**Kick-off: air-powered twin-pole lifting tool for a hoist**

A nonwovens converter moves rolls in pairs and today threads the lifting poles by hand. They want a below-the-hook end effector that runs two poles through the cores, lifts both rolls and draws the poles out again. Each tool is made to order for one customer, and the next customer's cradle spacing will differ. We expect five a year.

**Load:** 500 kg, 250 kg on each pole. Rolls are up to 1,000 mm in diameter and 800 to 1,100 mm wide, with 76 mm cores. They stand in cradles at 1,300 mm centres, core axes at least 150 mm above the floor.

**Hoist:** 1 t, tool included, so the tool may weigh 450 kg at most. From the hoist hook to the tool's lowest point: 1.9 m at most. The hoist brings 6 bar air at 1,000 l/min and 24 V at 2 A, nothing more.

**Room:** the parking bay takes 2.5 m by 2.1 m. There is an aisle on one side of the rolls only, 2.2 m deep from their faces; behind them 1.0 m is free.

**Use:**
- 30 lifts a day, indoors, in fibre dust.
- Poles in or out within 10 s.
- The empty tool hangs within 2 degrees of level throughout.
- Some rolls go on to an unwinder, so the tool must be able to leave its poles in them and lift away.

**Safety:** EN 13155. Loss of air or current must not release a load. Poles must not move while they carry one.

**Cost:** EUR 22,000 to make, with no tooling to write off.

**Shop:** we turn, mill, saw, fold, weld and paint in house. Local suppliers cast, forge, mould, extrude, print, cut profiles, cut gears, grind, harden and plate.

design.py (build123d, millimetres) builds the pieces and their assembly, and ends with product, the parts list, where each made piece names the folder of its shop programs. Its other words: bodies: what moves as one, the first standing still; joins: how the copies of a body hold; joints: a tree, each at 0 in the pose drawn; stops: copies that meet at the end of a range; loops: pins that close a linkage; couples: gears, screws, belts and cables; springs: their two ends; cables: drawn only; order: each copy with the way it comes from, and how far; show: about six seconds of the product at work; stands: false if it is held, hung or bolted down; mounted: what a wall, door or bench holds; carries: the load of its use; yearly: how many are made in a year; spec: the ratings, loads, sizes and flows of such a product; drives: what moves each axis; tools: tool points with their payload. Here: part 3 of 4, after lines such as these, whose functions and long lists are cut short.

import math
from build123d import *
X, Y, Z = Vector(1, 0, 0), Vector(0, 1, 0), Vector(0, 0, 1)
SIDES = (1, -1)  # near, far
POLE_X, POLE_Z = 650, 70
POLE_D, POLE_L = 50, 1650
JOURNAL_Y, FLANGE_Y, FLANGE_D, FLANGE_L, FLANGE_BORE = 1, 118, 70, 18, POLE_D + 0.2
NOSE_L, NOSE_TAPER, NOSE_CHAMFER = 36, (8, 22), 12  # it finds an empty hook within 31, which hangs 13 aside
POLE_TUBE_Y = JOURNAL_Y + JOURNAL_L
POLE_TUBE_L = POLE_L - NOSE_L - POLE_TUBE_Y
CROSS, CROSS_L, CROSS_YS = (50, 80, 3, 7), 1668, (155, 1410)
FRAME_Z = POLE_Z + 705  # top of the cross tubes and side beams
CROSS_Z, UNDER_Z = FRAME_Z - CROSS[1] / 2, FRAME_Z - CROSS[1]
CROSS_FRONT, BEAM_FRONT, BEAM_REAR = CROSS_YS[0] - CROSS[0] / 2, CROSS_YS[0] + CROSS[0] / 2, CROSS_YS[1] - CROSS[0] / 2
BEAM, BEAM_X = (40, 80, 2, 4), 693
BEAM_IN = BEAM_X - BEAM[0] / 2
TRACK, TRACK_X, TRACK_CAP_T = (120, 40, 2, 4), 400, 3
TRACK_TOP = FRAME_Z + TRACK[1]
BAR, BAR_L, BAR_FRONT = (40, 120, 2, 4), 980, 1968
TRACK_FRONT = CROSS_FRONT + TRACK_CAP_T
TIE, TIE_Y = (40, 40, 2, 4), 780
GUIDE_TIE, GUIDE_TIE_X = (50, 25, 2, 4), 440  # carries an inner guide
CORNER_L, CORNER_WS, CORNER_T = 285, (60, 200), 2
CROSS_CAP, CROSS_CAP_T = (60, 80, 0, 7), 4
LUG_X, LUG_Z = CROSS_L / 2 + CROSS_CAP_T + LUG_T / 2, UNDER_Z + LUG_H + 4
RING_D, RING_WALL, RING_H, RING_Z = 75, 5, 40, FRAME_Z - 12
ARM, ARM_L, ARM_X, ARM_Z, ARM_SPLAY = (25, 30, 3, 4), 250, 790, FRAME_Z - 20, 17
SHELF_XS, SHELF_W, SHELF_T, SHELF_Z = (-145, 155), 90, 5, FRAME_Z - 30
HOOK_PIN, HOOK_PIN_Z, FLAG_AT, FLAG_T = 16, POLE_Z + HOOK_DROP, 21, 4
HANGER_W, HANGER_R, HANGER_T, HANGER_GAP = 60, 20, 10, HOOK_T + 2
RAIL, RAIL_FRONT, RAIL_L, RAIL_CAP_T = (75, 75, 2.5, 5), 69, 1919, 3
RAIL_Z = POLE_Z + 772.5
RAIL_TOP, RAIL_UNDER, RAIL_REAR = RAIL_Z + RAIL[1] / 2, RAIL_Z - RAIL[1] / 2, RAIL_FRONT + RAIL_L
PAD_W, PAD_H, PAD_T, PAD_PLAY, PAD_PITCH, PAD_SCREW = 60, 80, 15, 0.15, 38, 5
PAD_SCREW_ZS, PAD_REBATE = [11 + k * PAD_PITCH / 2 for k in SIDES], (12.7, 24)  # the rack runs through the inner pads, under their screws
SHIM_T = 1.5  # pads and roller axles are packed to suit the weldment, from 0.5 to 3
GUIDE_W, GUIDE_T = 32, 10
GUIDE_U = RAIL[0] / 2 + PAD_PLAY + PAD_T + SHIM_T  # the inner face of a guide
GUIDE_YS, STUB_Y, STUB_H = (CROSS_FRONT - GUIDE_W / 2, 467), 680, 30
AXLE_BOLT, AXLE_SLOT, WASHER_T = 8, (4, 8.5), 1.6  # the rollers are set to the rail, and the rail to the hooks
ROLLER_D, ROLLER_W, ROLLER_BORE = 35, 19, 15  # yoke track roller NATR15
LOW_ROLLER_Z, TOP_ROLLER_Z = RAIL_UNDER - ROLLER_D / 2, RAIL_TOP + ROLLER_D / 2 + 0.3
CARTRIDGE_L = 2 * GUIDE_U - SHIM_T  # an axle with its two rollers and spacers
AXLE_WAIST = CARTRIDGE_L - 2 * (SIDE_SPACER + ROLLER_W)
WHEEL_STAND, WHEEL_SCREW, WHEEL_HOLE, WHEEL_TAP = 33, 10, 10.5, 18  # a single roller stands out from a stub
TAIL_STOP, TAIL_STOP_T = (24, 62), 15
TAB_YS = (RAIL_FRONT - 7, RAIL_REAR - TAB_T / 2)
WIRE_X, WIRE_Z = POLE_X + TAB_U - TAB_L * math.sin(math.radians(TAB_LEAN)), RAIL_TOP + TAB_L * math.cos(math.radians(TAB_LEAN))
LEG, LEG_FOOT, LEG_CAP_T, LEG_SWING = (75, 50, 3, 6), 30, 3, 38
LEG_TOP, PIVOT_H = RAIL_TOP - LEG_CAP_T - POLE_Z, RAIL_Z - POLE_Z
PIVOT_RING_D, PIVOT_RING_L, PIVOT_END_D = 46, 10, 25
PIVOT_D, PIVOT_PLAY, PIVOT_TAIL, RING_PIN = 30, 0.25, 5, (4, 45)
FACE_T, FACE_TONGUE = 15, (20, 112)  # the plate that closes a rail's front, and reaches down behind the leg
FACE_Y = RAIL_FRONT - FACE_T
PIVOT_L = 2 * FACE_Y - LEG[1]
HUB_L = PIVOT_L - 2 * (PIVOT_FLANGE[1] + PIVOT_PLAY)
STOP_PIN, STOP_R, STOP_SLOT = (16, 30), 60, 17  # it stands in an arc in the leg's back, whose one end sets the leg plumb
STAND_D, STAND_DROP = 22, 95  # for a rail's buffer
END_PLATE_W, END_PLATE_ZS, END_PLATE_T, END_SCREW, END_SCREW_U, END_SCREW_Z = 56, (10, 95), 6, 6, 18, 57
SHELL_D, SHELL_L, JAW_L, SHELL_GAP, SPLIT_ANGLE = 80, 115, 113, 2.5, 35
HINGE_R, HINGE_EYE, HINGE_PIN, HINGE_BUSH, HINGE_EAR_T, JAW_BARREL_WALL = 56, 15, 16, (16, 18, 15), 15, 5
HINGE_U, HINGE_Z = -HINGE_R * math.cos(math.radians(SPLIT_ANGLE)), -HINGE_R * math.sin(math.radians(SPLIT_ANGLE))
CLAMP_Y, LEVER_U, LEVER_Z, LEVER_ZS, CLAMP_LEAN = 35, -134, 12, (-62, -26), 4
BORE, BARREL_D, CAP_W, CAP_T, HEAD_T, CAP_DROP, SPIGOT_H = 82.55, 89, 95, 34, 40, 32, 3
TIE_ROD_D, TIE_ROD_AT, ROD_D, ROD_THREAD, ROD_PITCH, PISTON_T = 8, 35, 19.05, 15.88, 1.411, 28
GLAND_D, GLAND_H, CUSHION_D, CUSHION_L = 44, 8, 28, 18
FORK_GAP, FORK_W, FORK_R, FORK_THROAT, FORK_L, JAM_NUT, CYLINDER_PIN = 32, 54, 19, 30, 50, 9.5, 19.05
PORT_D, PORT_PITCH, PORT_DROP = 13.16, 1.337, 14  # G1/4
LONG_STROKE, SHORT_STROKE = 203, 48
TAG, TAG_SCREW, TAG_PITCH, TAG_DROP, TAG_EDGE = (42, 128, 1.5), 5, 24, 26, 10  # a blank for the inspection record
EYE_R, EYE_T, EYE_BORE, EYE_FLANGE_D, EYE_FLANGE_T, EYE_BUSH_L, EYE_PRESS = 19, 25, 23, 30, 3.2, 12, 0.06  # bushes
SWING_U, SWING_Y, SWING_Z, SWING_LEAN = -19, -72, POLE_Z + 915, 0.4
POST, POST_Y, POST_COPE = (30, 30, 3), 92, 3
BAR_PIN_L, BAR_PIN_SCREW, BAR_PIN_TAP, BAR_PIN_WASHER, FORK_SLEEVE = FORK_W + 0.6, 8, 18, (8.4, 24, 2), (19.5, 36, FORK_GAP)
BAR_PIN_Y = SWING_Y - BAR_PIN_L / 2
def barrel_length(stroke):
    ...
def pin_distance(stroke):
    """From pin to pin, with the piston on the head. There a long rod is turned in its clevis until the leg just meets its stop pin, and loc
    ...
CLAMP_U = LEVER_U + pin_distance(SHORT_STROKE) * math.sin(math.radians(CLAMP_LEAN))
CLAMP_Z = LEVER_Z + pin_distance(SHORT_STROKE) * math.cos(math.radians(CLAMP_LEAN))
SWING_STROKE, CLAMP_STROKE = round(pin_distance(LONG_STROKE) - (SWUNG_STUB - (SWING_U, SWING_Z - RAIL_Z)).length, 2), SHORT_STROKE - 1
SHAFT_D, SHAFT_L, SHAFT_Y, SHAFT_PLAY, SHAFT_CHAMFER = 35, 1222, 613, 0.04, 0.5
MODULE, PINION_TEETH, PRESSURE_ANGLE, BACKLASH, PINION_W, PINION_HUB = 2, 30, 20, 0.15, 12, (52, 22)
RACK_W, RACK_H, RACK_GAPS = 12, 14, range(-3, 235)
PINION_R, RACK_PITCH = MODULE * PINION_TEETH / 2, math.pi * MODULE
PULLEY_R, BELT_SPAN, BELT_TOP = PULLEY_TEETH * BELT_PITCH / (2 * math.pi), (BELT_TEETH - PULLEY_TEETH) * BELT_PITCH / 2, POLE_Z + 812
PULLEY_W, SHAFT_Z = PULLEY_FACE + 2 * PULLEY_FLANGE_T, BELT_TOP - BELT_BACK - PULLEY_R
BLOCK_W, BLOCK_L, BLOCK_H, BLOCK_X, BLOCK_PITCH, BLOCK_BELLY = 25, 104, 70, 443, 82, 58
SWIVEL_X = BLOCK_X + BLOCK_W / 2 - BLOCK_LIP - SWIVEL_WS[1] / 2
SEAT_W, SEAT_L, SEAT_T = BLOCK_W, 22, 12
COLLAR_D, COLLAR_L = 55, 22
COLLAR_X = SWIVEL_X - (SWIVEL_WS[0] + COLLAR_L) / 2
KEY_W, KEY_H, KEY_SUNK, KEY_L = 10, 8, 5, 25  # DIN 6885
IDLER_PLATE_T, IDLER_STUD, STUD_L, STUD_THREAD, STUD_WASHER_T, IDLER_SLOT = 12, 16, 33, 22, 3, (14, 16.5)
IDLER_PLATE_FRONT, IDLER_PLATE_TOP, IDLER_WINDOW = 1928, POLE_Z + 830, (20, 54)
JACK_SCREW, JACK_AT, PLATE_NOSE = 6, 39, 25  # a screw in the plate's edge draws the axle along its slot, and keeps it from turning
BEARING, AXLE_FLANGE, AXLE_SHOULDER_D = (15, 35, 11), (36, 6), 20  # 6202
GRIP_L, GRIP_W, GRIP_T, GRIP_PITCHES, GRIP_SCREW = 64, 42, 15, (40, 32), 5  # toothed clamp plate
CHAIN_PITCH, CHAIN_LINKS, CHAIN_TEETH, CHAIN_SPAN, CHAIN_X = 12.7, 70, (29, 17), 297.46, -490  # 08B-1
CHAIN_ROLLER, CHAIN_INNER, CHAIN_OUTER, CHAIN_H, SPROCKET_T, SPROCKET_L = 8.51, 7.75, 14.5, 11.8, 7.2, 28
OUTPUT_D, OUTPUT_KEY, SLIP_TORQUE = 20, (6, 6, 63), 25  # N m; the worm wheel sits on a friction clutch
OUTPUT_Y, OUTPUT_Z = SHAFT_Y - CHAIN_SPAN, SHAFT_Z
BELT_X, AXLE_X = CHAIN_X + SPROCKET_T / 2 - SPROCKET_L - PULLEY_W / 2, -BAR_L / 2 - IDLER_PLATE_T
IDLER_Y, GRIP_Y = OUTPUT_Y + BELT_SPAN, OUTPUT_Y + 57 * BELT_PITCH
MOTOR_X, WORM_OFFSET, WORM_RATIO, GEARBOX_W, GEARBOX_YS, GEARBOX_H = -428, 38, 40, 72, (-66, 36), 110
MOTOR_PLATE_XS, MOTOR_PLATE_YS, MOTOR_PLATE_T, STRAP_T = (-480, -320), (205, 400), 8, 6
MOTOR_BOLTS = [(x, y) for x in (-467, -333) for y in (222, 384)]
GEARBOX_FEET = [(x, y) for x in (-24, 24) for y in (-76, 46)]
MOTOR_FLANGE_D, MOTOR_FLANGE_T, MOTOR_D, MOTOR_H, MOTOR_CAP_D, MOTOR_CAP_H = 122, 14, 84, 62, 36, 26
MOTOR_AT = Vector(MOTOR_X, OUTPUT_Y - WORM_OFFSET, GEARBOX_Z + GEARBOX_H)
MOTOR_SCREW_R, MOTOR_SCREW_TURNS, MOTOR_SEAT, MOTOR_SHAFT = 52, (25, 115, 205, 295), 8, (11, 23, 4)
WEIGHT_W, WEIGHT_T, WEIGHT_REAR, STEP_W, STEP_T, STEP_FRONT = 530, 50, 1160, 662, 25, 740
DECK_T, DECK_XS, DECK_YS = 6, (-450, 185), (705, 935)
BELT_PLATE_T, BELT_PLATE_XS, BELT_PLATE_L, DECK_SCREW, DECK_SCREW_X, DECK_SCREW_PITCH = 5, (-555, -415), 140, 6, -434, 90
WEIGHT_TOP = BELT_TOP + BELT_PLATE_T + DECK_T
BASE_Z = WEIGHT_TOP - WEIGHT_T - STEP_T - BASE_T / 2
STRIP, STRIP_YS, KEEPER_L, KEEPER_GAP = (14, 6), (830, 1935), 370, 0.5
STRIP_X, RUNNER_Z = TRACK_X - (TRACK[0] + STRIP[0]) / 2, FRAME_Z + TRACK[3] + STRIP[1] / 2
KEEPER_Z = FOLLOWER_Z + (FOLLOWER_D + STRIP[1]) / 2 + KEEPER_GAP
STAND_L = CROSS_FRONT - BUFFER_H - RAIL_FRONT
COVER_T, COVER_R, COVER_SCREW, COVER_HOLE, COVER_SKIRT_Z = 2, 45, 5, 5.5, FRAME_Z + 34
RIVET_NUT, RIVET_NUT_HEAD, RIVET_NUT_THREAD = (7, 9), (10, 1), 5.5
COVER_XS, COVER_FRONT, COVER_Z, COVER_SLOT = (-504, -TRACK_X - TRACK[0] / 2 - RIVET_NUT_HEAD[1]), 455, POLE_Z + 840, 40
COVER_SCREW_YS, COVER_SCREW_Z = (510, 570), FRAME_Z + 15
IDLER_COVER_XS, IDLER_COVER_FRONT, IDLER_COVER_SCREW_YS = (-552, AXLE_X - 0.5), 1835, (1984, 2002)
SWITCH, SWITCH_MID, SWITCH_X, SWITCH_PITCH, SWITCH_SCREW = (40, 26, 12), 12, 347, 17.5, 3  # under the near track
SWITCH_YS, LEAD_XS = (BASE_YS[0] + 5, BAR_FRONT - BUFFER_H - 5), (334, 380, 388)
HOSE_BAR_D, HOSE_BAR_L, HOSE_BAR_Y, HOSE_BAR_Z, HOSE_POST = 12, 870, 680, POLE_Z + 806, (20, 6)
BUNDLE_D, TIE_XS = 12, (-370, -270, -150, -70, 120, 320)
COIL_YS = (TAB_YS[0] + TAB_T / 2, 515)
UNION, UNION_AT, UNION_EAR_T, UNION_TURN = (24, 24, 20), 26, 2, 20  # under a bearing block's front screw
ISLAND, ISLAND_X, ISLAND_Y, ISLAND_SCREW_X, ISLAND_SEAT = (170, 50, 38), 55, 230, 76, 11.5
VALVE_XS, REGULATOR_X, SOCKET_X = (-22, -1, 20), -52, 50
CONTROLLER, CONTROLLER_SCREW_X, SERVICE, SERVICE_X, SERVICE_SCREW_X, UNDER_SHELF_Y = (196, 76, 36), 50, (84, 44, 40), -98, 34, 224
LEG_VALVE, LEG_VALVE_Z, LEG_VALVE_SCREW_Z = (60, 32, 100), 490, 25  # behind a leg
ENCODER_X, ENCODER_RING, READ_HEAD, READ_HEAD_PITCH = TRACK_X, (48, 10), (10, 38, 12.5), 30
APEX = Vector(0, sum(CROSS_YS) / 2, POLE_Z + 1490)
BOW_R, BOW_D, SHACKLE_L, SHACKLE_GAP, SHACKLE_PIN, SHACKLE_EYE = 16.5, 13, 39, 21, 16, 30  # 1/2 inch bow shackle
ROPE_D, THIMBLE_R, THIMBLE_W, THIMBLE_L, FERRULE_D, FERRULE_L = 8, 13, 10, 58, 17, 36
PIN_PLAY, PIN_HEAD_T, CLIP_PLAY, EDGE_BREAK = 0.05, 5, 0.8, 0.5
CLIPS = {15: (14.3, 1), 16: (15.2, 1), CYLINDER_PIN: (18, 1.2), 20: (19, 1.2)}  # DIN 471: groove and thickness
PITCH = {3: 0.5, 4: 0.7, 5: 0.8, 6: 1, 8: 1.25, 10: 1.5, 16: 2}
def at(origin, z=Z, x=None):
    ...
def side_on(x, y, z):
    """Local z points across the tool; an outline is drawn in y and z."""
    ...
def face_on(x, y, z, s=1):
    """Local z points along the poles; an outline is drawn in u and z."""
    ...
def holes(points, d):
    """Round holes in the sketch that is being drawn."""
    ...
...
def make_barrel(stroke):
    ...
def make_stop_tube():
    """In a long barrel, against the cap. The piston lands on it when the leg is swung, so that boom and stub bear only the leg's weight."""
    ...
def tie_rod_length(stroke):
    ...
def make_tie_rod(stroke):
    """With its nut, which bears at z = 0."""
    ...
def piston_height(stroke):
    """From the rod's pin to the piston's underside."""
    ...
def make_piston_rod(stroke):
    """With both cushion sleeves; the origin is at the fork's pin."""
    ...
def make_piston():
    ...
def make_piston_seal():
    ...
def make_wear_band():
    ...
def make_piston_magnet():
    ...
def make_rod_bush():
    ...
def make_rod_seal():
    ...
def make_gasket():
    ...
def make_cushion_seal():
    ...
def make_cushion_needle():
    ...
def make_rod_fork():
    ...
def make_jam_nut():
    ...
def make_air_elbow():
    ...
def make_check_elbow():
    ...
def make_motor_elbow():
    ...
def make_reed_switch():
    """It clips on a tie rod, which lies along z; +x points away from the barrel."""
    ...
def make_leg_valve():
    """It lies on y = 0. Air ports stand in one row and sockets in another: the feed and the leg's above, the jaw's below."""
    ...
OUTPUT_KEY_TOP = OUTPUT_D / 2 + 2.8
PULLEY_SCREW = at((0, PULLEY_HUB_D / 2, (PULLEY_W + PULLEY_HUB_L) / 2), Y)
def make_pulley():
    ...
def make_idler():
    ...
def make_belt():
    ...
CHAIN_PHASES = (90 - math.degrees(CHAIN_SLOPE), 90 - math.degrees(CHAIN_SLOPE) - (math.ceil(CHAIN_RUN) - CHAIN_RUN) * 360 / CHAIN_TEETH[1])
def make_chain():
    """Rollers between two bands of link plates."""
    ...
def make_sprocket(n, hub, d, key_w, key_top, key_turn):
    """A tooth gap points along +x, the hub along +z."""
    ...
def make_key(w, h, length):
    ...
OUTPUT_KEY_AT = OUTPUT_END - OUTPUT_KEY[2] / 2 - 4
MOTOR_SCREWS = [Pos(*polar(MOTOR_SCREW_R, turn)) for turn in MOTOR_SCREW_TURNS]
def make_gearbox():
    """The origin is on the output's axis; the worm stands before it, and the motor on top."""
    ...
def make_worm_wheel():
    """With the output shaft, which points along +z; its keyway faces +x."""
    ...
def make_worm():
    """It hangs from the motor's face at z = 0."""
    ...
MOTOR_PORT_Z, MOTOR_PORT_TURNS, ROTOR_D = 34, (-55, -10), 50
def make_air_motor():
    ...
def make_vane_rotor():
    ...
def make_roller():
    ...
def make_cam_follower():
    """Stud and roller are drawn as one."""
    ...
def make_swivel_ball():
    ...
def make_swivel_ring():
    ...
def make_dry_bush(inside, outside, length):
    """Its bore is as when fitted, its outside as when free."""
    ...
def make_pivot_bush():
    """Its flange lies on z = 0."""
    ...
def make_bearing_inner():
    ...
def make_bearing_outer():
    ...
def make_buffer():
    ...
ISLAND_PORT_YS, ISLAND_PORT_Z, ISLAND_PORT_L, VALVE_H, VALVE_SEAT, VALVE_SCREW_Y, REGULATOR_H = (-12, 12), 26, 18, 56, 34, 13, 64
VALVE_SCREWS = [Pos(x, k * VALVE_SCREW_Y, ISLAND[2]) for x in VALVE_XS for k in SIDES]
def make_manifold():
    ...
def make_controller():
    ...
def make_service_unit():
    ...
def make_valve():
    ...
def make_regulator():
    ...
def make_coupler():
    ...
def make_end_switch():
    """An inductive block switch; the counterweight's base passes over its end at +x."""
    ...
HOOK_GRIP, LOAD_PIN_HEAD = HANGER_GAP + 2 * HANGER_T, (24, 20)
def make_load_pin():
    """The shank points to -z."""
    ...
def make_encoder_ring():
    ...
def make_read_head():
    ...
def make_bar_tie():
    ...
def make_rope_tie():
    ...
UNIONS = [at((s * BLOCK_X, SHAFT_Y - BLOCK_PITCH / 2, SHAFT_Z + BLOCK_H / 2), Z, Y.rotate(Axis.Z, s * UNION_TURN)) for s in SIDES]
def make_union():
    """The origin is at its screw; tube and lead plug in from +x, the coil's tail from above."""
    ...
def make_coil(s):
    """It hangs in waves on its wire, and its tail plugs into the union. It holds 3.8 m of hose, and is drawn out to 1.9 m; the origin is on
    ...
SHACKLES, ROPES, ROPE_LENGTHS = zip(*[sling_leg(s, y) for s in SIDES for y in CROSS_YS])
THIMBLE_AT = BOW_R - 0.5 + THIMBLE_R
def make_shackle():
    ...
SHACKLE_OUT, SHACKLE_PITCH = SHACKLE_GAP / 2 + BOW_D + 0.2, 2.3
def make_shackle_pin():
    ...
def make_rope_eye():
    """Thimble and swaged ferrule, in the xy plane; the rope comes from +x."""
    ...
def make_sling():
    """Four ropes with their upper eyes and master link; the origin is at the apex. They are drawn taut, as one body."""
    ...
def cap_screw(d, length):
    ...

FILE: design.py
def flat_screw(d, length):
    with BuildPart() as screw:
        add(turned((0, -length), (d / 2 - 0.5, -length), (d / 2, 0.5 - length), (d / 2, -0.62 * d), (1.12 * d, 0), (0, 0)))
        hexagon(Pos(0, 0, -0.44 * d), d - 2, d, Mode.SUBTRACT)
    return screw.part


def button_screw(d, length):
    head, key = {5: (9.5, 3), 6: (10.5, 4), 8: (14, 5)}[d]
    with BuildPart() as screw:
        add(turned((0, -length), (d / 2 - 0.5, -length), (d / 2, 0.5 - length), (d / 2, 0), (head / 2, 0), (head / 2, 0.1 * d), (0.38 * head, 0.4 * d), (0.24 * head, 0.55 * d), (0, 0.55 * d)))
        hexagon(Pos(0, 0, 0.2 * d), key, d, Mode.SUBTRACT)
    return screw.part


def set_screw(d, length):
    with BuildPart() as screw:
        add(turned((0, -length), (d / 2 - 0.6, -length), (d / 2, 0.6 - length), (d / 2, 0), (0, 0)))
        hexagon(Pos(0, 0, -d / 2), d / 2, d, Mode.SUBTRACT)
    return screw.part


def dowel(d, length):
    r = d / 2 + 0.006  # m6
    return turned((0, 0), (r - 0.5, 0), (r, 1), (r, length - 1), (r - 0.5, length), (0, length))


def nut(d, across, h):
    with BuildPart() as part:
        hexagon(Pos(0, 0, 0), across, h)
        bore(Pos(0, 0, h), d, h)
    return part.part


def make_rivet_nut():
    """As set, without the collar that its neck folds to."""
    (d, length), (head, t), r = RIVET_NUT, RIVET_NUT_HEAD, COVER_SCREW / 2
    return turned((r, -length), (d / 2, -length), (d / 2, 0), (head / 2, 0), (head / 2, t), (r + 0.3, t), (r + 0.3, RIVET_NUT_THREAD - length), (r, RIVET_NUT_THREAD - length))


def circlip(d):
    groove, t = CLIPS[d]
    with BuildPart() as ring:
        with BuildSketch():
            with Locations((0, 0.03 * d)):
                Circle(groove / 2 + 0.11 * d)
            with Locations((0, -groove / 2 - 1.2)):
                RectangleRounded(10, 4.6, 1)
            holes([(0, 0)], groove)
            Rectangle(3.3, d, align=(Align.CENTER, Align.MAX), mode=Mode.SUBTRACT)
        extrude(amount=t)
    return ring.part


# ---------------------------------------------------------------- places

def pole(s, u, y, z):
    """A point counted from the front end of a pole's axis."""
    return Vector(s * (POLE_X + u), y, POLE_Z + z)


def clamp_on(s, y, turn=0):
    return face_on(*pole(s, 0, y, 0), s) * Rot(0, 0, turn)


def rail_on(s, u, y, z, way=1):
    """Local z points outboard, or inboard with way = -1."""
    return at((s * (POLE_X + u), y, z), way * s * X, way * s * Y)


def clip_on(place, d, grip):
    return place * Pos(0, 0, -grip - CLIP_PLAY - CLIPS[d][1] - 0.05)


# Cylinders: near and far leg, near and far jaw; each as its cap's place and its stroke
CYLINDERS = [(at((s * (POLE_X + SWING_U), SWING_Y, SWING_Z), Z, -s * X) * Rot(0, SWING_LEAN, 0), LONG_STROKE) for s in SIDES]
CYLINDERS += [(at(pole(s, CLAMP_U, CLAMP_Y, CLAMP_Z), Z.rotate(Axis.Y, s * CLAMP_LEAN), -Y), SHORT_STROKE) for s in SIDES]
CAPS = [cap for cap, _ in CYLINDERS]
HEADS = [cap * Pos(0, 0, -CAP_DROP - CAP_T - barrel_length(stroke)) for cap, stroke in CYLINDERS]
FORKS = [cap * Pos(0, 0, -pin_distance(stroke)) for cap, stroke in CYLINDERS]
PISTONS = [end * Pos(0, 0, piston_height(stroke)) for end, (_, stroke) in zip(FORKS, CYLINDERS)]
INSIDES = [end for cap, head in zip(CAPS, HEADS) for end in (cap * CAP_INSIDE, head)]
CLEVIS_TURNS = (90, 90, 0, 0)  # all pins lie along the poles
EYES = [eye * Rot(0, 0, turn) for cap, end, turn in zip(CAPS, FORKS, CLEVIS_TURNS) for eye in (cap, end)]
BAR_PINS = [at((eye.position.X, BAR_PIN_Y, eye.position.Z), -Y) for eye in EYES[:4]]
BUSHED_EYES = EYES[4:]
CYLINDER_PINS = [eye * at((FORK_W / 2, 0, 0), X) for eye in BUSHED_EYES]
ELBOW_WAYS = [(-Z, -Y), (-Z, Y), (Y, Y), (-Y, -Y)]  # where the tubes leave each cylinder's cap and head
ELBOWS = [place * at((CAP_W / 2, 0, z), X, way) for cap, head, ways in zip(CAPS, HEADS, ELBOW_WAYS) for place, z, way in zip((cap, head), (CAP_PORT_Z, -PORT_DROP), ways)]
MOTOR_ELBOWS = [Pos(MOTOR_AT) * Rot(0, 0, turn) * at((MOTOR_D / 2 + 4, 0, MOTOR_PORT_Z), X, Y.rotate(Axis.X, -30)) for turn in MOTOR_PORT_TURNS]
CHECKED = (1, 3, 4, 6)  # the elbows that hold a leg swung and a jaw shut
REED_RODS = [(1, -1), (1, 1), (-1, 1), (-1, -1)]  # on this tie rod each cylinder has a switch at both ends of its piston's travel
REEDS = [head * Pos(a * TIE_ROD_AT, b * TIE_ROD_AT, z) * Rot(0, 0, math.degrees(math.atan2(b, a)))
         for head, stroke, (a, b) in zip(HEADS, 2 * [SWING_STROKE] + 2 * [SHORT_STROKE], REED_RODS) for z in (18, barrel_length(stroke) - 15)]
LEG_VALVES = [Pos(pole(s, 0, LEG[1], LEG_VALVE_Z)) for s in SIDES]

HOOKS = [(s * POLE_X, y, HOOK_PIN_Z) for s in SIDES for y in CROSS_YS]
LOAD_PINS = [at((x, y + HOOK_GRIP / 2, z), Y, -X) for x, y, z in HOOKS]
PIVOTS = [at((s * POLE_X, FACE_Y - PIVOT_L, RAIL_Z), -Y, s * X) for s in SIDES]
RAIL_BUFFERS = [at((s * POLE_X, RAIL_FRONT + STAND_L, RAIL_Z - STAND_DROP), Y) for s in SIDES]
JAW_PINS = [at(pole(s, HINGE_U, JAW_PIN_Y, HINGE_Z), -Y) for s in SIDES]
RAIL_PADS = [rail_on(s, k * (GUIDE_U - SHIM_T - PAD_T / 2), y, RAIL_Z, k) for s in SIDES for y in GUIDE_YS for k in SIDES]
# A through bolt's place is on the outer guide, with +z outboard and +y forward; a single roller's is on its stub, with +z inboard
RAIL_AXLES = [rail_on(s, GUIDE_U + GUIDE_T, y, z) * Rot(0, 0, 90 * s) for s in SIDES for y, z in zip(GUIDE_YS, (LOW_ROLLER_Z, TOP_ROLLER_Z))]
AXLE_SPAN, CARTRIDGES = 2 * (GUIDE_U + GUIDE_T), [axle * Pos(0, 0, -GUIDE_T - SHIM_T - CARTRIDGE_L / 2) for axle in RAIL_AXLES]
WHEELS = [rail_on(s, GUIDE_U, STUB_Y, LOW_ROLLER_Z, -1) for s in SIDES]
ARM_WAYS = [(-Y).rotate(Axis.Z, s * ARM_SPLAY) for s in SIDES]
PINIONS = [at((s * SHAFT_L / 2, SHAFT_Y, SHAFT_Z), -s * X, Z) for s in SIDES]
POLE_COLLARS = [at(pole(s, 0, FLANGE_Y + FLANGE_L / 2, 0), Y, Z) for s in SIDES]
COLLARS, SWIVELS = [[at((s * x, SHAFT_Y, SHAFT_Z), X, Z) for s in SIDES] for x in (COLLAR_X, SWIVEL_X)]
PULLEY_AT, IDLER_AT = [at((BELT_X, y, SHAFT_Z), -X, Z) for y in (OUTPUT_Y, IDLER_Y)]
IDLER_AXLE = at((AXLE_X, IDLER_Y, SHAFT_Z), -X, Y)  # its +x points to the jack screw
BEARINGS = [IDLER_AXLE * Pos(0, 0, AXLE_SHOULDER + z) for z in (0, PULLEY_W - BEARING[2])]

GRIP_AT = at((BELT_X, GRIP_Y, BELT_TOP), -Z, X)
COIL_ENDS = [at((s * WIRE_X, COIL_YS[0], WIRE_Z), Y, s * X) for s in SIDES]
CHAIN_AT = side_on(CHAIN_X, OUTPUT_Y, OUTPUT_Z)
MOTOR_SPROCKET = CHAIN_AT * Rot(0, 0, CHAIN_PHASES[0]) * Rot(180, 0, 0)
SHAFT_SPROCKET = CHAIN_AT * Pos(CHAIN_SPAN, 0, 0) * Rot(0, 0, CHAIN_PHASES[1])
SPROCKET_HUBS, KEY_TURNS = (40, 55), (CHAIN_PHASES[0] - 90, 90 - CHAIN_PHASES[1])  # the keyways stand upright
SPROCKET_SCREWS = [Rot(0, 0, turn + 90) * at((hub / 2, 0, SPROCKET_L / 2 + 2), X) for hub, turn in zip(SPROCKET_HUBS, KEY_TURNS)]
OUTPUT_AT = at((MOTOR_X, OUTPUT_Y, OUTPUT_Z), -X, Z)
ISLAND_AT = Vector(ISLAND_X, ISLAND_Y, SHELF_Z)
CONTROLLER_AT, SERVICE_AT = [Pos(x, UNDER_SHELF_Y, SHELF_Z - SHELF_T) for x in (ISLAND_X, SERVICE_X)]
READ_HEAD_AT = Pos(ENCODER_X, SHAFT_Y, TRACK_TOP)
COUPLER_TIE = ROPES[2] * at((255, 0, 0), X, -Y)  # the supply hose's coupler is tied to the far front rope
COUPLER = COUPLER_TIE * Pos(-(ROPE_D + BUNDLE_D) / 2 - 1, 0, 0) * Rot(180, 0, 0)
RIVET_NUTS = [at((-TRACK_X - TRACK[0] / 2, y, COVER_SCREW_Z), -X) for y in COVER_SCREW_YS]
SWITCHES = [at((SWITCH_X, y, FRAME_Z), -Z, -X) for y in SWITCH_YS]

if __name__ == "__main__":
    cross_tube, side_beam, track, track_cap, guide_tie = make_cross_tube(), make_side_beam(), make_track(), make_track_cap(), make_guide_tie()
    corner_plate, lifting_lug, ring_arm, ring, hook_hanger = make_corner_plate(), make_lifting_lug(), make_ring_arm(), make_ring(), make_hook_hanger()
    hook, load_pin, front_guide, rear_guide, roller_stub = make_hook(), make_load_pin(), make_front_guide(), make_rear_guide(), make_roller_stub()
    guide_pad, pad_shim, axle_shim, side_spacer, roller = make_guide_pad(), make_pad_shim(), make_axle_shim(), make_side_spacer(), make_roller()
    inner_pad, cross_cap, bearing_seat, hose_post, runner, keeper_strip = make_inner_pad(), make_cross_cap(), make_bearing_seat(), make_hose_post(), make_runner(), make_keeper_strip()
    roller_axle, wheel_axle, bearing_block, shaft_collar, pinion, rack = make_roller_axle(), make_wheel_axle(), make_bearing_block(), make_shaft_collar(), make_pinion(), make_rack()
    rail, rail_cap, face_plate, pivot_shaft, pivot_ring, buffer_stand = make_rail(), make_rail_cap(), make_face_plate(), make_pivot_shaft(), make_pivot_ring(), make_buffer_stand()
    tail_stop, post, boom, wire_tab, slider, cam_follower = make_tail_stop(), make_post(), make_boom(), make_wire_tab(), make_slider(), make_cam_follower()
    leg_cap, leg_hub, rod_stub, clamp_lug, fork_sleeve = make_leg_cap(), make_leg_hub(), make_rod_stub(), make_clamp_lug(), make_fork_sleeve()
    eye_bush, cylinder_pin, saddle, jaw, saddle_ear, jaw_ear = make_eye_bush(), make_cylinder_pin(), make_saddle(), make_jaw(), make_saddle_ear(), make_jaw_ear()
    jaw_barrel, jaw_lever, jaw_pin, end_plate = make_jaw_barrel(), make_jaw_lever(), make_jaw_pin(), make_end_plate()
    pole_tube, pole_journal, pole_nose, pole_collar = make_pole_tube(), make_pole_journal(), make_pole_nose(), make_pole_collar()
    long_cap, long_head, short_cap, short_head = make_cylinder_cap(CLEVIS_TURNS[0]), make_cylinder_head(SIDE_TAPS), make_cylinder_cap(), make_cylinder_head()
    piston, piston_seal, wear_band = make_piston(), make_piston_seal(), make_wear_band()
    piston_magnet, rod_bush, rod_seal, rod_fork, jam_nut = make_piston_magnet(), make_rod_bush(), make_rod_seal(), make_rod_fork(), make_jam_nut()
    gasket, cushion_seal, cushion_needle, stop_tube = make_gasket(), make_cushion_seal(), make_cushion_needle(), make_stop_tube()
    long_barrel, long_tie_rod, long_rod = make_barrel(LONG_STROKE), make_tie_rod(LONG_STROKE), make_piston_rod(LONG_STROKE)
    short_barrel, short_tie_rod, short_rod = make_barrel(SHORT_STROKE), make_tie_rod(SHORT_STROKE), make_piston_rod(SHORT_STROKE)
    air_elbow, check_elbow, motor_elbow, leg_valve = make_air_elbow(), make_check_elbow(), make_motor_elbow(), make_leg_valve()
    reed_switch, end_switch, valve, bar_tie, union = make_reed_switch(), make_end_switch(), make_valve(), make_bar_tie(), make_union()
    buffer, shaft_key, stop_pin, ring_pin = make_buffer(), make_key(KEY_W, KEY_H, KEY_L), make_stop_pin(), dowel(*RING_PIN)
    swivel_ball, swivel_ring, pivot_bush, hinge_bush = make_swivel_ball(), make_swivel_ring(), make_pivot_bush(), make_dry_bush(*HINGE_BUSH)
    bearing_inner, bearing_outer, shackle, shackle_pin, rope_eye = make_bearing_inner(), make_bearing_outer(), make_shackle(), make_shackle_pin(), make_rope_eye()
    long_bolt, roller_nut, washer, wheel_screw = cap_screw(AXLE_BOLT, 140), nut(AXLE_BOLT, 13, 6.8), sleeve(8.4, 16, WASHER_T), cap_screw(WHEEL_SCREW, 25)
    pad_screw, flag_screw, pin_screw, pin_washer = flat_screw(PAD_SCREW, 25), cap_screw(5, 12), button_screw(BAR_PIN_SCREW, 16), sleeve(*BAR_PIN_WASHER)
    block_screw, strap_screw, gearbox_screw, grip_screw = cap_screw(8, 70), cap_screw(8, 55), flat_screw(6, 16), button_screw(GRIP_SCREW, 16)
    cover_screw, rivet_nut, end_screw, hub_screw = button_screw(COVER_SCREW, 12), make_rivet_nut(), button_screw(END_SCREW, 12), set_screw(8, 10)
    switch_screw, island_screw, valve_screw, leg_valve_screw = cap_screw(SWITCH_SCREW, 16), cap_screw(6, 16), cap_screw(4, 40), cap_screw(4, 35)
    clip_15, clip_16, clip_19 = circlip(ROLLER_BORE), circlip(HINGE_PIN), circlip(CYLINDER_PIN)

    assembly = Compound(children=[
        *[side_on(0, y, CROSS_Z) * cross_tube for y in CROSS_YS],  # Cross tube
        *[face_on(s * BEAM_X, (BEAM_FRONT + BEAM_REAR) / 2, CROSS_Z) * side_beam for s in SIDES],  # Side beam
        *[face_on(s * TRACK_X, TRACK_MID, FRAME_Z + TRACK[1] / 2) * track for s in SIDES],  # Track
        *[face_on(s * TRACK_X, TRACK_FRONT - TRACK_CAP_T / 2, FRAME_Z + TRACK[1] / 2) * track_cap for s in SIDES],  # Track cap
        side_on(0, BAR_FRONT + BAR[0] / 2, FRAME_Z + BAR[1] / 2) * make_rear_bar(),  # Rear bar-1
        side_on((BAR_L + TRACK_CAP_T) / 2, BAR_FRONT + BAR[0] / 2, FRAME_Z + BAR[1] / 2) * make_bar_cap(),  # Bar cap-1
        side_on(0, TIE_Y, FRAME_Z + TIE[1] / 2) * make_middle_tie(),  # Middle tie-1
        *[side_on(s * (GUIDE_TIE_X + BEAM_IN) / 2, GUIDE_YS[1], FRAME_Z - GUIDE_TIE[1] / 2) * guide_tie for s in SIDES],  # Guide tie
        *[face_on(s * STRIP_X, sum(STRIP_YS) / 2, RUNNER_Z) * runner for s in SIDES],  # Runner
        *[face_on(s * STRIP_X, y + k * KEEPER_L / 2, KEEPER_Z) * keeper_strip for s in SIDES for y, k in zip(STRIP_YS, SIDES)],  # Keeper strip
        *[at((s * BEAM_IN, BEAM_REAR, FRAME_Z - CROSS[3] - CORNER_T / 2), s * Z, s * X) * corner_plate for s in SIDES],  # Corner plate
        *[side_on(s * (CROSS_L + CROSS_CAP_T) / 2, y, CROSS_Z) * cross_cap for s in SIDES for y in CROSS_YS],  # Cross cap
        *[side_on(s * LUG_X, y, LUG_Z) * lifting_lug for s in SIDES for y in CROSS_YS],  # Lifting lug
        *[at((s * ARM_X, CROSS_FRONT, ARM_Z), way, -s * Z.cross(way)) * ring_arm for s, way in zip(SIDES, ARM_WAYS)],  # Ring arm
        *[Pos(Vector(s * ARM_X, CROSS_FRONT, RING_Z) + way * (ARM_L + RING_D / 2)) * ring for s, way in zip(SIDES, ARM_WAYS)],  # Ring
        Pos(0, 0, SHELF_Z - SHELF_T / 2) * make_valve_shelf(),  # Valve shelf-1
        *[face_on(x, y + k * (HANGER_GAP + HANGER_T) / 2, z) * hook_hanger for x, y, z in HOOKS for k in (-1, 1)],  # Hook hanger
        *[rail_on(s, k * (GUIDE_U + GUIDE_T / 2), GUIDE_YS[0], RAIL_Z, k) * front_guide for s in SIDES for k in SIDES],  # Front guide
        *[rail_on(s, k * (GUIDE_U + GUIDE_T / 2), GUIDE_YS[1], RAIL_Z, k) * rear_guide for s in SIDES for k in SIDES],  # Rear guide
        *[rail_on(s, GUIDE_U + GUIDE_T / 2, STUB_Y, RAIL_Z) * roller_stub for s in SIDES],  # Roller stub
        side_on(AXLE_X + IDLER_PLATE_T / 2, IDLER_Y, SHAFT_Z) * make_idler_plate(),  # Idler plate-1
        *[Pos(s * BLOCK_X, SHAFT_Y + k * BLOCK_PITCH / 2, TRACK_TOP + SEAT_T / 2) * bearing_seat for s in SIDES for k in SIDES],  # Bearing seat
        *[side_on(s * (HOSE_BAR_L + HOSE_POST[1]) / 2, HOSE_BAR_Y, HOSE_BAR_Z) * hose_post for s in SIDES],  # Hose post
        side_on(0, HOSE_BAR_Y, HOSE_BAR_Z) * make_hose_bar(),  # Hose bar-1
        Pos(0, 0, COVER_Z) * make_drive_cover(),  # Drive cover-1
        side_on(COVER_XS[0] + COVER_T / 2, 0, COVER_Z) * make_drive_cover_side(),  # Drive cover side-1
        Pos(0, 0, IDLER_PLATE_TOP) * make_far_idler_cover(),  # Far idler cover-1
        side_on(IDLER_COVER_XS[0] + COVER_T / 2, 0, IDLER_PLATE_TOP) * make_idler_cover_side(),  # Idler cover side-1
        *[place * rivet_nut for place in RIVET_NUTS],  # Rivet nut
        *[place * Pos(0, 0, RIVET_NUT_HEAD[1] + COVER_T) * cover_screw for place in RIVET_NUTS],  # Cover screw
        *[Pos(AXLE_X + IDLER_PLATE_T / 2, y, IDLER_PLATE_TOP + COVER_T) * cover_screw for y in IDLER_COVER_SCREW_YS],  # Cover screw

        *[face_on(*p) * hook for p in HOOKS],  # Hook
        *[place * load_pin for place in LOAD_PINS],  # Load pin
        *[place * Pos(0, FLAG_AT, FLAG_T) * flag_screw for place in LOAD_PINS],  # Flag screw

        *[place * guide_pad for place in RAIL_PADS[::2]],  # Guide pad
        *[place * inner_pad for place in RAIL_PADS[1::2]],  # Inner pad
        *[place * Pos(0, 0, (PAD_T + SHIM_T) / 2) * pad_shim for place in RAIL_PADS],  # Pad shim
        *[place * Pos(0, z, PAD_T / 2 + SHIM_T + GUIDE_T) * pad_screw for place in RAIL_PADS for z in PAD_SCREW_ZS],  # Pad screw
        *[place * roller_axle for place in CARTRIDGES],  # Roller axle
        *[place * at((0, 0, k * AXLE_WAIST / 2), k * Z) * roller for place in CARTRIDGES for k in SIDES],  # Roller
        *[place * at((0, 0, k * CARTRIDGE_L / 2), -k * Z) * side_spacer for place in CARTRIDGES for k in SIDES],  # Side spacer
        *[axle * Pos(0, 0, -GUIDE_T - SHIM_T / 2) * axle_shim for axle in RAIL_AXLES],  # Axle shim
        *[axle * Pos(0, 0, WASHER_T) * long_bolt for axle in RAIL_AXLES],  # Long roller bolt
        *[axle * Pos(0, 0, z) * washer for axle in RAIL_AXLES for z in (0, -AXLE_SPAN - WASHER_T)],  # Roller washer
        *[axle * at((0, 0, -AXLE_SPAN - WASHER_T), -Z) * roller_nut for axle in RAIL_AXLES],  # Roller nut
        *[place * wheel_axle for place in WHEELS],  # Wheel axle
        *[place * Pos(0, 0, WHEEL_STAND) * roller for place in WHEELS],  # Roller
        *[place * Pos(0, 0, WHEEL_GRIP + 0.05) * clip_15 for place in WHEELS],  # Wheel clip
        *[place * at((0, 0, -GUIDE_T), -Z) * wheel_screw for place in WHEELS],  # Wheel screw

        *[at((s * BLOCK_X, SHAFT_Y, SHAFT_Z), -s * X, -s * Y) * bearing_block for s in SIDES],  # Bearing block
        *[place * swivel_ring for place in SWIVELS],  # Swivel ring
        *[place * swivel_ball for place in SWIVELS],  # Swivel ball
        *[place * union for place in UNIONS],  # Union
        *[place * Pos(0, 0, UNION_EAR_T) * block_screw for place in UNIONS],  # Block screw
        *[Pos(s * BLOCK_X, SHAFT_Y + BLOCK_PITCH / 2, SHAFT_Z + BLOCK_H / 2) * block_screw for s in SIDES],  # Block screw
        Pos(0, SHAFT_Y, SHAFT_Z) * make_cross_shaft(),  # Cross shaft-1
        *[place * shaft_collar for place in COLLARS],  # Shaft collar
        *[place * pinion for place in PINIONS],  # Pinion
        *[Pos(x, SHAFT_Y, SHAFT_Z + SHAFT_D / 2 - KEY_SUNK) * shaft_key for x in KEY_XS],  # Shaft key
        SHAFT_SPROCKET * make_sprocket(CHAIN_TEETH[1], SPROCKET_HUBS[1], SHAFT_D, KEY_W, KEY_TOP, KEY_TURNS[1]),  # Shaft sprocket-1
        MOTOR_SPROCKET * make_sprocket(CHAIN_TEETH[0], SPROCKET_HUBS[0], OUTPUT_D, OUTPUT_KEY[0], OUTPUT_KEY_TOP, KEY_TURNS[0]),  # Motor sprocket-1
        PULLEY_AT * make_pulley(),  # Pulley-1
        *[place * at((COLLAR_D / 2, 0, 0), X) * hub_screw for place in COLLARS],  # Hub screw
        *[place * PINION_SCREW * Pos(0, 0, (COLLAR_D - PINION_HUB[0]) / 2) * hub_screw for place in PINIONS],  # Hub screw
        SHAFT_SPROCKET * SPROCKET_SCREWS[1] * hub_screw,  # Hub screw-5
        MOTOR_SPROCKET * SPROCKET_SCREWS[0] * hub_screw,  # Hub screw-6
        PULLEY_AT * PULLEY_SCREW * hub_screw,  # Hub screw-7
        CHAIN_AT * make_chain(),  # Chain-1
        Pos(0, 0, TRACK_TOP + MOTOR_PLATE_T / 2) * make_motor_plate(),  # Motor plate-1
        Pos(0, 0, FRAME_Z - STRAP_T / 2) * make_strap_plate(),  # Strap plate-1
        *[at((x, y, FRAME_Z - STRAP_T), -Z) * strap_screw for x, y in MOTOR_BOLTS],  # Strap screw
        Pos(MOTOR_X, OUTPUT_Y, OUTPUT_Z) * make_gearbox(),  # Gearbox-1
        OUTPUT_AT * make_worm_wheel(),  # Worm wheel-1
        OUTPUT_AT * at((OUTPUT_D / 2 - 3.5, 0, OUTPUT_KEY_AT), X, Z) * make_key(*OUTPUT_KEY),  # Output key-1
        Pos(MOTOR_AT) * make_worm(),  # Worm-1
        Pos(MOTOR_AT) * make_air_motor(),  # Air motor-1
        Pos(MOTOR_AT) * make_vane_rotor(),  # Vane rotor-1
        *[Pos(MOTOR_AT + Z * MOTOR_SEAT) * place * island_screw for place in MOTOR_SCREWS],  # Motor screw
        *[place * motor_elbow for place in MOTOR_ELBOWS],  # Motor elbow
        *[at((MOTOR_X + x, OUTPUT_Y + y, TRACK_TOP), -Z) * gearbox_screw for x, y in GEARBOX_FEET],  # Gearbox screw
        side_on(BELT_X, OUTPUT_Y, OUTPUT_Z) * make_belt(),  # Belt-1
        IDLER_AT * make_idler(),  # Idler-1
        *[place * bearing_inner for place in BEARINGS],  # Bearing inner ring
        *[place * bearing_outer for place in BEARINGS],  # Bearing outer ring
        IDLER_AXLE * make_idler_axle(),  # Idler axle-1
        IDLER_AXLE * Pos(0, 0, AXLE_GRIP + 0.05) * clip_15,  # Idler clip-1
        IDLER_AXLE * at((0, 0, -IDLER_PLATE_T), -Z) * sleeve(17, 30, STUD_WASHER_T),  # Idler washer-1
        IDLER_AXLE * at((0, 0, -IDLER_PLATE_T - STUD_WASHER_T), -Z) * nut(IDLER_STUD, 24, 14.8),  # Idler nut-1
        IDLER_AXLE * at((JACK_AT, 0, -IDLER_PLATE_T / 2), X) * cap_screw(JACK_SCREW, 45),  # Jack screw-1
        Pos(0, 0, BELT_TOP + BELT_PLATE_T / 2) * make_belt_plate(),  # Belt plate-1
        GRIP_AT * make_belt_grip(),  # Belt grip-1
        *[GRIP_AT * at((x, y, -BELT_PLATE_T), -Z) * grip_screw for x, y in GRIP_HOLES],  # Grip screw
        *[Pos(x, y, WEIGHT_TOP) * end_screw for x, y in DECK_SCREWS],  # Deck screw

        Pos(0, 0, WEIGHT_TOP - WEIGHT_T / 2) * make_weight_block(),  # Weight block-1
        Pos(0, 0, WEIGHT_TOP - WEIGHT_T - STEP_T / 2) * make_weight_plate(),  # Weight plate-1
        Pos(0, 0, BASE_Z) * make_weight_base(),  # Weight base-1
        Pos(0, 0, WEIGHT_TOP - DECK_T / 2) * make_weight_deck(),  # Weight deck-1
        *[place * cam_follower for place in FOLLOWERS],  # Cam follower
        *[place * slider for place in SLIDERS],  # Slider
        *[place * Pos(0, 0, SLIDER_SEAT) * pad_screw for place in SLIDER_SCREWS],  # Slider screw
        *[place * buffer for place in WEIGHT_BUFFERS + RAIL_BUFFERS],  # Buffer

        *[at((s * POLE_X, RAIL_FRONT + RAIL_L / 2, RAIL_Z), -Y, s * X) * rail for s in SIDES],  # Rail
        *[side_on(s * (POLE_X - (RAIL[0] + RACK_W) / 2), SHAFT_Y, SHAFT_Z - PINION_R) * rack for s in SIDES],  # Rack
        *[face_on(s * POLE_X, RAIL_REAR + RAIL_CAP_T / 2, RAIL_Z) * rail_cap for s in SIDES],  # Rail cap
        *[face_on(s * POLE_X, FACE_Y + FACE_T / 2, RAIL_Z, s) * face_plate for s in SIDES],  # Face plate
        *[place * pivot_shaft for place in PIVOTS],  # Pivot shaft
        *[place * pivot_ring for place in PIVOTS],  # Pivot ring
        *[place * at((-RING_PIN[1] / 2, 0, PIVOT_RING_L / 2), X) * ring_pin for place in PIVOTS],  # Ring pin
        *[at(pole(s, STOP_AT[0], RAIL_FRONT + PIVOT_TAIL - STOP_PIN[1] / 2, PIVOT_H + STOP_AT[1]), -Y) * stop_pin for s in SIDES],  # Stop pin
        *[place * buffer_stand for place in RAIL_BUFFERS],  # Buffer stand
        *[rail_on(s, (RAIL[0] + TAIL_STOP_T) / 2, RAIL_REAR - TAIL_STOP[0] / 2, RAIL_Z) * tail_stop for s in SIDES],  # Tail stop
        *[Pos(s * (POLE_X + SWING_U), POST_Y, SWING_Z) * post for s in SIDES],  # Post
        *[place * boom for place in BAR_PINS[::2]],  # Boom
        *[face_on(s * WIRE_X, y, WIRE_Z, s) * wire_tab for s in SIDES for y in TAB_YS],  # Wire tab
        Pos(COIL_ENDS[0].position) * make_coil(1),  # Near coil-1
        Pos(COIL_ENDS[1].position) * make_coil(-1),  # Far coil-1

        Pos(pole(1, 0, LEG[1] / 2, 0)) * make_near_leg(),  # Near leg-1
        Pos(pole(-1, 0, LEG[1] / 2, 0)) * make_far_leg(),  # Far leg-1
        *[Pos(pole(s, 0, LEG[1] / 2, LEG_TOP + LEG_CAP_T / 2)) * leg_cap for s in SIDES],  # Leg cap

        *[at(pole(s, 0, (LEG[1] - HUB_L) / 2, PIVOT_H), Y) * leg_hub for s in SIDES],  # Leg hub
        *[at(pole(s, 0, (LEG[1] + k * HUB_L) / 2, PIVOT_H), k * Y) * pivot_bush for s in SIDES for k in SIDES],  # Pivot bush
        *[place * rod_stub for place in BAR_PINS[1::2]],  # Rod stub
        *[face_on(*pole(s, CLAMP_U, CLAMP_Y, CLAMP_Z), s) * clamp_lug for s in SIDES],  # Clamp lug
        *[clamp_on(s, SHELL_L / 2, SPLIT_ANGLE) * saddle for s in SIDES],  # Saddle
        *[clamp_on(s, y, SPLIT_ANGLE) * saddle_ear for s in SIDES for y in SADDLE_EAR_YS],  # Saddle ear
        *[clamp_on(s, -END_PLATE_T / 2) * end_plate for s in SIDES],  # End plate
        *[at(pole(s, k * END_SCREW_U, -END_PLATE_T, END_SCREW_Z), -Y) * end_screw for s in SIDES for k in SIDES],  # End screw
        *[clamp_on(s, SHELL_L / 2, SPLIT_ANGLE + 180) * jaw for s in SIDES],  # Jaw
        *[clamp_on(s, JAW_EAR_Y, SPLIT_ANGLE) * Rot(180, 0, 0) * jaw_ear for s in SIDES],  # Jaw ear
        *[clamp_on(s, CLAMP_Y) * jaw_lever for s in SIDES],  # Jaw lever
        *[face_on(*pole(s, HINGE_U, CLAMP_Y + (EYE_T + JAW_BARREL_L) / 2, HINGE_Z)) * jaw_barrel for s in SIDES],  # Jaw barrel
        *[at(pole(s, HINGE_U, y, HINGE_Z), Y) * hinge_bush for s in SIDES for y in (CLAMP_Y - EYE_T / 2, JAW_EAR_Y - HINGE_EAR_T / 2)],  # Hinge bush
        *[place * jaw_pin for place in JAW_PINS],  # Jaw pin
        *[clip_on(place, HINGE_PIN, JAW_PIN_GRIP) * clip_16 for place in JAW_PINS],  # Jaw clip

        *[face_on(*pole(s, 0, POLE_TUBE_Y + POLE_TUBE_L / 2, 0)) * pole_tube for s in SIDES],  # Pole tube
        *[at(pole(s, 0, JOURNAL_Y, 0), Y) * pole_journal for s in SIDES],  # Pole journal
        *[at(pole(s, 0, POLE_L - NOSE_L, 0), Y) * pole_nose for s in SIDES],  # Pole nose
        *[place * pole_collar for place in POLE_COLLARS],  # Pole collar
        *[place * at((FLANGE_D / 2, 0, 0), X) * hub_screw for place in POLE_COLLARS],  # Collar screw

        *[eye * at((-FORK_GAP / 2, 0, 0), X) * fork_sleeve for eye in EYES[:4]],  # Fork sleeve
        *[place * pin_washer for place in BAR_PINS],  # Pin washer
        *[place * Pos(0, 0, BAR_PIN_WASHER[2]) * pin_screw for place in BAR_PINS],  # Pin screw
        *[eye * at((k * EYE_T / 2, 0, 0), k * X) * eye_bush for eye in BUSHED_EYES for k in SIDES],  # Eye bush
        *[place * cylinder_pin for place in CYLINDER_PINS],  # Cylinder pin
        *[clip_on(place, CYLINDER_PIN, FORK_W) * clip_19 for place in CYLINDER_PINS],  # Cylinder clip
        *[place * long_cap for place in CAPS[:2]],  # Long cap
        *[place * long_barrel for place in HEADS[:2]],  # Long barrel
        *[place * CAP_INSIDE * Pos(0, 0, SPIGOT_H) * stop_tube for place in CAPS[:2]],  # Long stop tube
        *[place * long_head for place in HEADS[:2]],  # Long head
        *[place * Pos(x, y, TIE_NUT_H - HEAD_T) * long_tie_rod for place in HEADS[:2] for x, y in TIE_RODS],  # Long tie rod
        *[place * Pos(0, 0, -HEAD_T - 0.5) * rod_bush for place in HEADS[:2]],  # Long rod bush
        *[place * Pos(0, 0, 1.5 - HEAD_T - GLAND_H) * rod_seal for place in HEADS[:2]],  # Long rod seal
        *[place * Pos(0, 0, -GASKET[2]) * gasket for place in INSIDES[:4]],  # Long gasket
        *[place * Pos(0, 0, CUSHION_SEAL_Z) * cushion_seal for place in INSIDES[:4]],  # Long cushion seal
        *[place * NEEDLE_AT * cushion_needle for place in INSIDES[:4]],  # Long needle
        *[place * long_rod for place in FORKS[:2]],  # Long rod
        *[place * piston for place in PISTONS[:2]],  # Long piston
        *[place * Pos(0, 0, z) * piston_seal for place in PISTONS[:2] for z in SEAL_ZS],  # Long piston seal
        *[place * Pos(0, 0, BAND_Z) * wear_band for place in PISTONS[:2]],  # Long wear band
        *[place * Pos(0, 0, MAGNET_Z) * piston_magnet for place in PISTONS[:2]],  # Long magnet
        *[place * short_cap for place in CAPS[2:]],  # Short cap
        *[place * short_barrel for place in HEADS[2:]],  # Short barrel
        *[place * short_head for place in HEADS[2:]],  # Short head
        *[place * Pos(x, y, TIE_NUT_H - HEAD_T) * short_tie_rod for place in HEADS[2:] for x, y in TIE_RODS],  # Short tie rod
        *[place * Pos(0, 0, -HEAD_T - 0.5) * rod_bush for place in HEADS[2:]],  # Short rod bush
        *[place * Pos(0, 0, 1.5 - HEAD_T - GLAND_H) * rod_seal for place in HEADS[2:]],  # Short rod seal
        *[place * Pos(0, 0, -GASKET[2]) * gasket for place in INSIDES[4:]],  # Short gasket
        *[place * Pos(0, 0, CUSHION_SEAL_Z) * cushion_seal for place in INSIDES[4:]],  # Short cushion seal
        *[place * NEEDLE_AT * cushion_needle for place in INSIDES[4:]],  # Short needle
        *[place * short_rod for place in FORKS[2:]],  # Short rod
        *[place * piston for place in PISTONS[2:]],  # Short piston
        *[place * Pos(0, 0, z) * piston_seal for place in PISTONS[2:] for z in SEAL_ZS],  # Short piston seal
        *[place * Pos(0, 0, BAND_Z) * wear_band for place in PISTONS[2:]],  # Short wear band
        *[place * Pos(0, 0, MAGNET_Z) * piston_magnet for place in PISTONS[2:]],  # Short magnet
        HEADS[1] * at((-(CAP_W + TAG[2]) / 2, 0, -TAG_DROP), -X, -Y) * make_tag(),  # Tag-1
        *[HEADS[1] * place * Pos(0, 0, TAG[2]) * cover_screw for place in SIDE_TAPS],  # Tag screw
        *[place * rod_fork for place in EYES[1::2]],  # Rod fork
        *[place * Pos(0, 0, FORK_L) * jam_nut for place in FORKS],  # Jam nut
        *[place * air_elbow for k, place in enumerate(ELBOWS) if k not in CHECKED],  # Air elbow
        *[ELBOWS[k] * check_elbow for k in CHECKED],  # Check elbow
        *[place * reed_switch for place in REEDS],  # Reed switch
        *[place * leg_valve for place in LEG_VALVES],  # Leg valve
        *[place * at((0, LEG_VALVE[1], k * LEG_VALVE_SCREW_Z), Y) * leg_valve_screw for place in LEG_VALVES for k in SIDES],  # Leg valve screw

        Pos(ISLAND_AT) * make_manifold(),  # Manifold-1
        *[Pos(ISLAND_AT + (x, 0, ISLAND[2])) * valve for x in VALVE_XS[:2]],  # Valve
        Pos(ISLAND_AT + (VALVE_XS[2], 0, ISLAND[2])) * valve,  # Feed valve-1
        *[Pos(ISLAND_AT + Z * VALVE_SEAT) * place * valve_screw for place in VALVE_SCREWS],  # Valve screw
        Pos(ISLAND_AT + (REGULATOR_X, 0, ISLAND[2])) * make_regulator(),  # Regulator-1
        *[Pos(ISLAND_AT + (s * ISLAND_SCREW_X, 0, ISLAND_SEAT)) * island_screw for s in SIDES],  # Island screw
        CONTROLLER_AT * make_controller(),  # Controller-1
        SERVICE_AT * make_service_unit(),  # Service unit-1
        *[at((x, y, SHELF_Z - SHELF_T - ISLAND_SEAT), -Z) * island_screw for x, y in UNDER_SHELF_SCREWS],  # Island screw
        at((ENCODER_X - ENCODER_RING[1] / 2, SHAFT_Y, SHAFT_Z), X) * make_encoder_ring(),  # Encoder ring-1
        READ_HEAD_AT * make_read_head(),  # Read head-1
        *[place * end_switch for place in SWITCHES],  # End switch
        *[place * Pos(0, k * SWITCH_PITCH / 2, SWITCH[2]) * switch_screw for place in SWITCHES for k in SIDES],  # Switch screw
        *[READ_HEAD_AT * Pos(0, k * READ_HEAD_PITCH / 2, READ_HEAD[2]) * switch_screw for k in SIDES],  # Switch screw
        *[side_on(x, HOSE_BAR_Y, HOSE_BAR_Z) * bar_tie for x in TIE_XS],  # Bar tie
        COUPLER_TIE * make_rope_tie(),  # Rope tie-1
        COUPLER * make_coupler(),  # Coupler-1

        *[place * shackle for place in SHACKLES],  # Shackle
        *[place * at((SHACKLE_L, SHACKLE_OUT, 0), Y) * shackle_pin for place in SHACKLES],  # Shackle pin
        *[place * at((THIMBLE_AT, 0, 0), Y, X) * rope_eye for place in ROPES],  # Rope eye
        Pos(APEX) * make_sling(),  # Sling-1
    ])

# ---------------------------------------------------------------- pieces

def copies(name, *numbers):
    return [f"{name}-{k}" for k in numbers]


def own(i, *names, each=1, after=0):
    """The copies that belong to side, hook or cylinder i, which has so many of each."""
    return [f"{name}-{after + i * each + k + 1}" for name in names for k in range(each)]


def made(material, finish, *names):
    return {name: {"folder": name.lower().replace(" ", "_"), "material": material, "finish": finish} for name in names}


def bought(name, material, finish, grams, *threads, **more):
    return {"bought": name, "material": material, "finish": finish, "grams": grams, **({"threads": list(threads)} if threads else {}), **more}


def standard(finish, **sizes):
    return {name.replace("_", " "): {"bought": size, "finish": finish} for name, size in sizes.items()}


def thread(place, d, length, pitch=None, male=False):
    """A thread along the -z of place."""
    return {"male": male, "d": d, "pitch": pitch or PITCH[d], "from": list(place.position), "to": list((place * Pos(0, 0, -length)).position)}


def port_thread(place, length=10, male=False):
    return thread(place, PORT_D, length, PORT_PITCH, male)


def cylinder_pieces(size, stroke, taps=()):
    limit = f" with a stop tube for {SWING_STROKE:.1f} mm" if stroke == LONG_STROKE else ""
    name = f"tie-rod air cylinder 3 1/4 inch bore, {stroke} mm stroke{limit}, clevis mount, cushioned, magnetic piston, 3200 N at 6 bar, rated 17 bar"
    tie_threads = [thread(at((x, y, -CAP_DROP - CAP_T), -Z), TIE_ROD_D, 20) for x, y in TIE_RODS]
    rod_thread = thread(Pos(0, 0, FORK_L + JAM_NUT), ROD_THREAD, FORK_L + JAM_NUT - FORK_THROAT, ROD_PITCH, male=True)
    cap_needle, head_needle = [thread(place, NEEDLE_D, NEEDLE_L + 2, NEEDLE_PITCH) for place in (CAP_INSIDE * NEEDLE_AT, NEEDLE_AT)]
    return {f"{size} cap": bought(name, "aluminium", BLACK, 900, port_thread(at((CAP_W / 2, 0, CAP_PORT_Z), X)), cap_needle, *tie_threads),
            f"{size} head": bought(name, "aluminium", BLACK, 900, port_thread(at((CAP_W / 2, 0, -PORT_DROP), X)), head_needle, *[thread(place, TAG_SCREW, COVER_TAP) for place in taps]),
            f"{size} barrel": bought(name, "aluminium", "aluminium", round(2.35 * barrel_length(stroke))),
            **({f"{size} stop tube": bought(name, "aluminium", "aluminium", 290)} if limit else {}),
            f"{size} tie rod": bought(name, "steel", "blackened steel", round(0.43 * tie_rod_length(stroke)),
                                      thread(Pos(0, 0, tie_rod_length(stroke)), TIE_ROD_D, TIE_THREAD + 5, male=True)),
            f"{size} rod bush": bought(name, "bronze", "bronze", 63),
            f"{size} rod seal": bought(name, "rubber NBR", "black rubber", 2.4),
            f"{size} gasket": bought(name, "rubber NBR", "black rubber", 1),
            f"{size} cushion seal": bought(name, "TPU", "#c9b27a plastic", 2),
            f"{size} needle": bought(name, "brass", "brass", 5, thread(Location(), NEEDLE_D, NEEDLE_L, NEEDLE_PITCH, male=True)),
            f"{size} rod": bought(name, "chromed steel C45", "chrome", round(2.24 * piston_height(stroke) + 80), rod_thread),
            f"{size} piston": bought(name, "aluminium", "aluminium", 340),
            f"{size} piston seal": bought(name, "rubber NBR", "black rubber", 5),
            f"{size} wear band": bought(name, "PTFE", "grey plastic", 15),
            f"{size} magnet": bought(name, "bonded ferrite", "black plastic", 10)}


YELLOW, BLACK, RED = "#f2d816 paint", "black paint", "#9c1f16 paint"
S235, S355, C45, STAINLESS = "mild steel S235", "structural steel S355", "steel C45", "stainless steel 304"
SHEET_ALUMINIUM = "aluminium 5052-H32"
SWIVEL, ENCODER = "spherical plain bearing GE35, PTFE lined, 35 x 55 x 25", "magnetic ring encoder 24 V, bore 35, with its read head, for an air gap of 0.1 to 1.5 mm"
REDUCER = f"worm gearbox reducer {WORM_RATIO}:1, {WORM_OFFSET} mm centres, 45 N m, with built-in torque limiter set to {SLIP_TORQUE} N m"
AIR_MOTOR = "reversible oil-free vane air motor, flange mount, 0.56 kW at 3000 rpm and 6 bar"
SLING = "four-leg wire rope sling 8 mm with thimbles and master link, 1.05 t at 60 degrees"
SHACKLE = "bow shackle 1/2 inch with screw pin, 2 t"  # it stands square to its lug; so side-loaded it bears 1.4 t, and its rope pulls 0.4
ELBOW_THREAD = port_thread(Pos(0, 0, 0), 7, male=True)

PIECES = {
    **made(S355, YELLOW, "Cross tube", "Cross cap", "Side beam", "Track", "Rear bar", "Middle tie", "Guide tie", "Lifting lug", "Hook hanger", "Hook", "Runner", "Rail", "Rack",
           "Face plate", "Pivot shaft", "Stop pin", "Post", "Boom", "Near leg", "Far leg", "Leg hub", "Rod stub", "Clamp lug", "Saddle", "Saddle ear", "Jaw", "Jaw ear", "Jaw lever",
           "Jaw barrel", "Hose bar", "Wire tab"),
    **made(S235, YELLOW, "Track cap", "Bar cap", "Corner plate", "Ring arm", "Ring", "Valve shelf", "Front guide", "Rear guide", "Roller stub", "Idler plate", "Keeper strip",
           "Bearing seat", "Hose post", "Bearing block", "Motor plate", "Strap plate", "Weight block", "Weight deck", "Weight plate", "Weight base", "Rail cap", "Buffer stand",
           "Tail stop", "Leg cap", "End plate"),
    **made(SHEET_ALUMINIUM, BLACK, "Drive cover", "Drive cover side", "Far idler cover", "Idler cover side"),
    **made(SHEET_ALUMINIUM, "#d5dad6 paint", "Tag"),
    **made("aluminium 6061-T6", "black anodised aluminium", "Belt grip"),
    **made(S235, BLACK, "Belt plate"),
    **made(C45, YELLOW, "Side spacer", "Roller axle"),
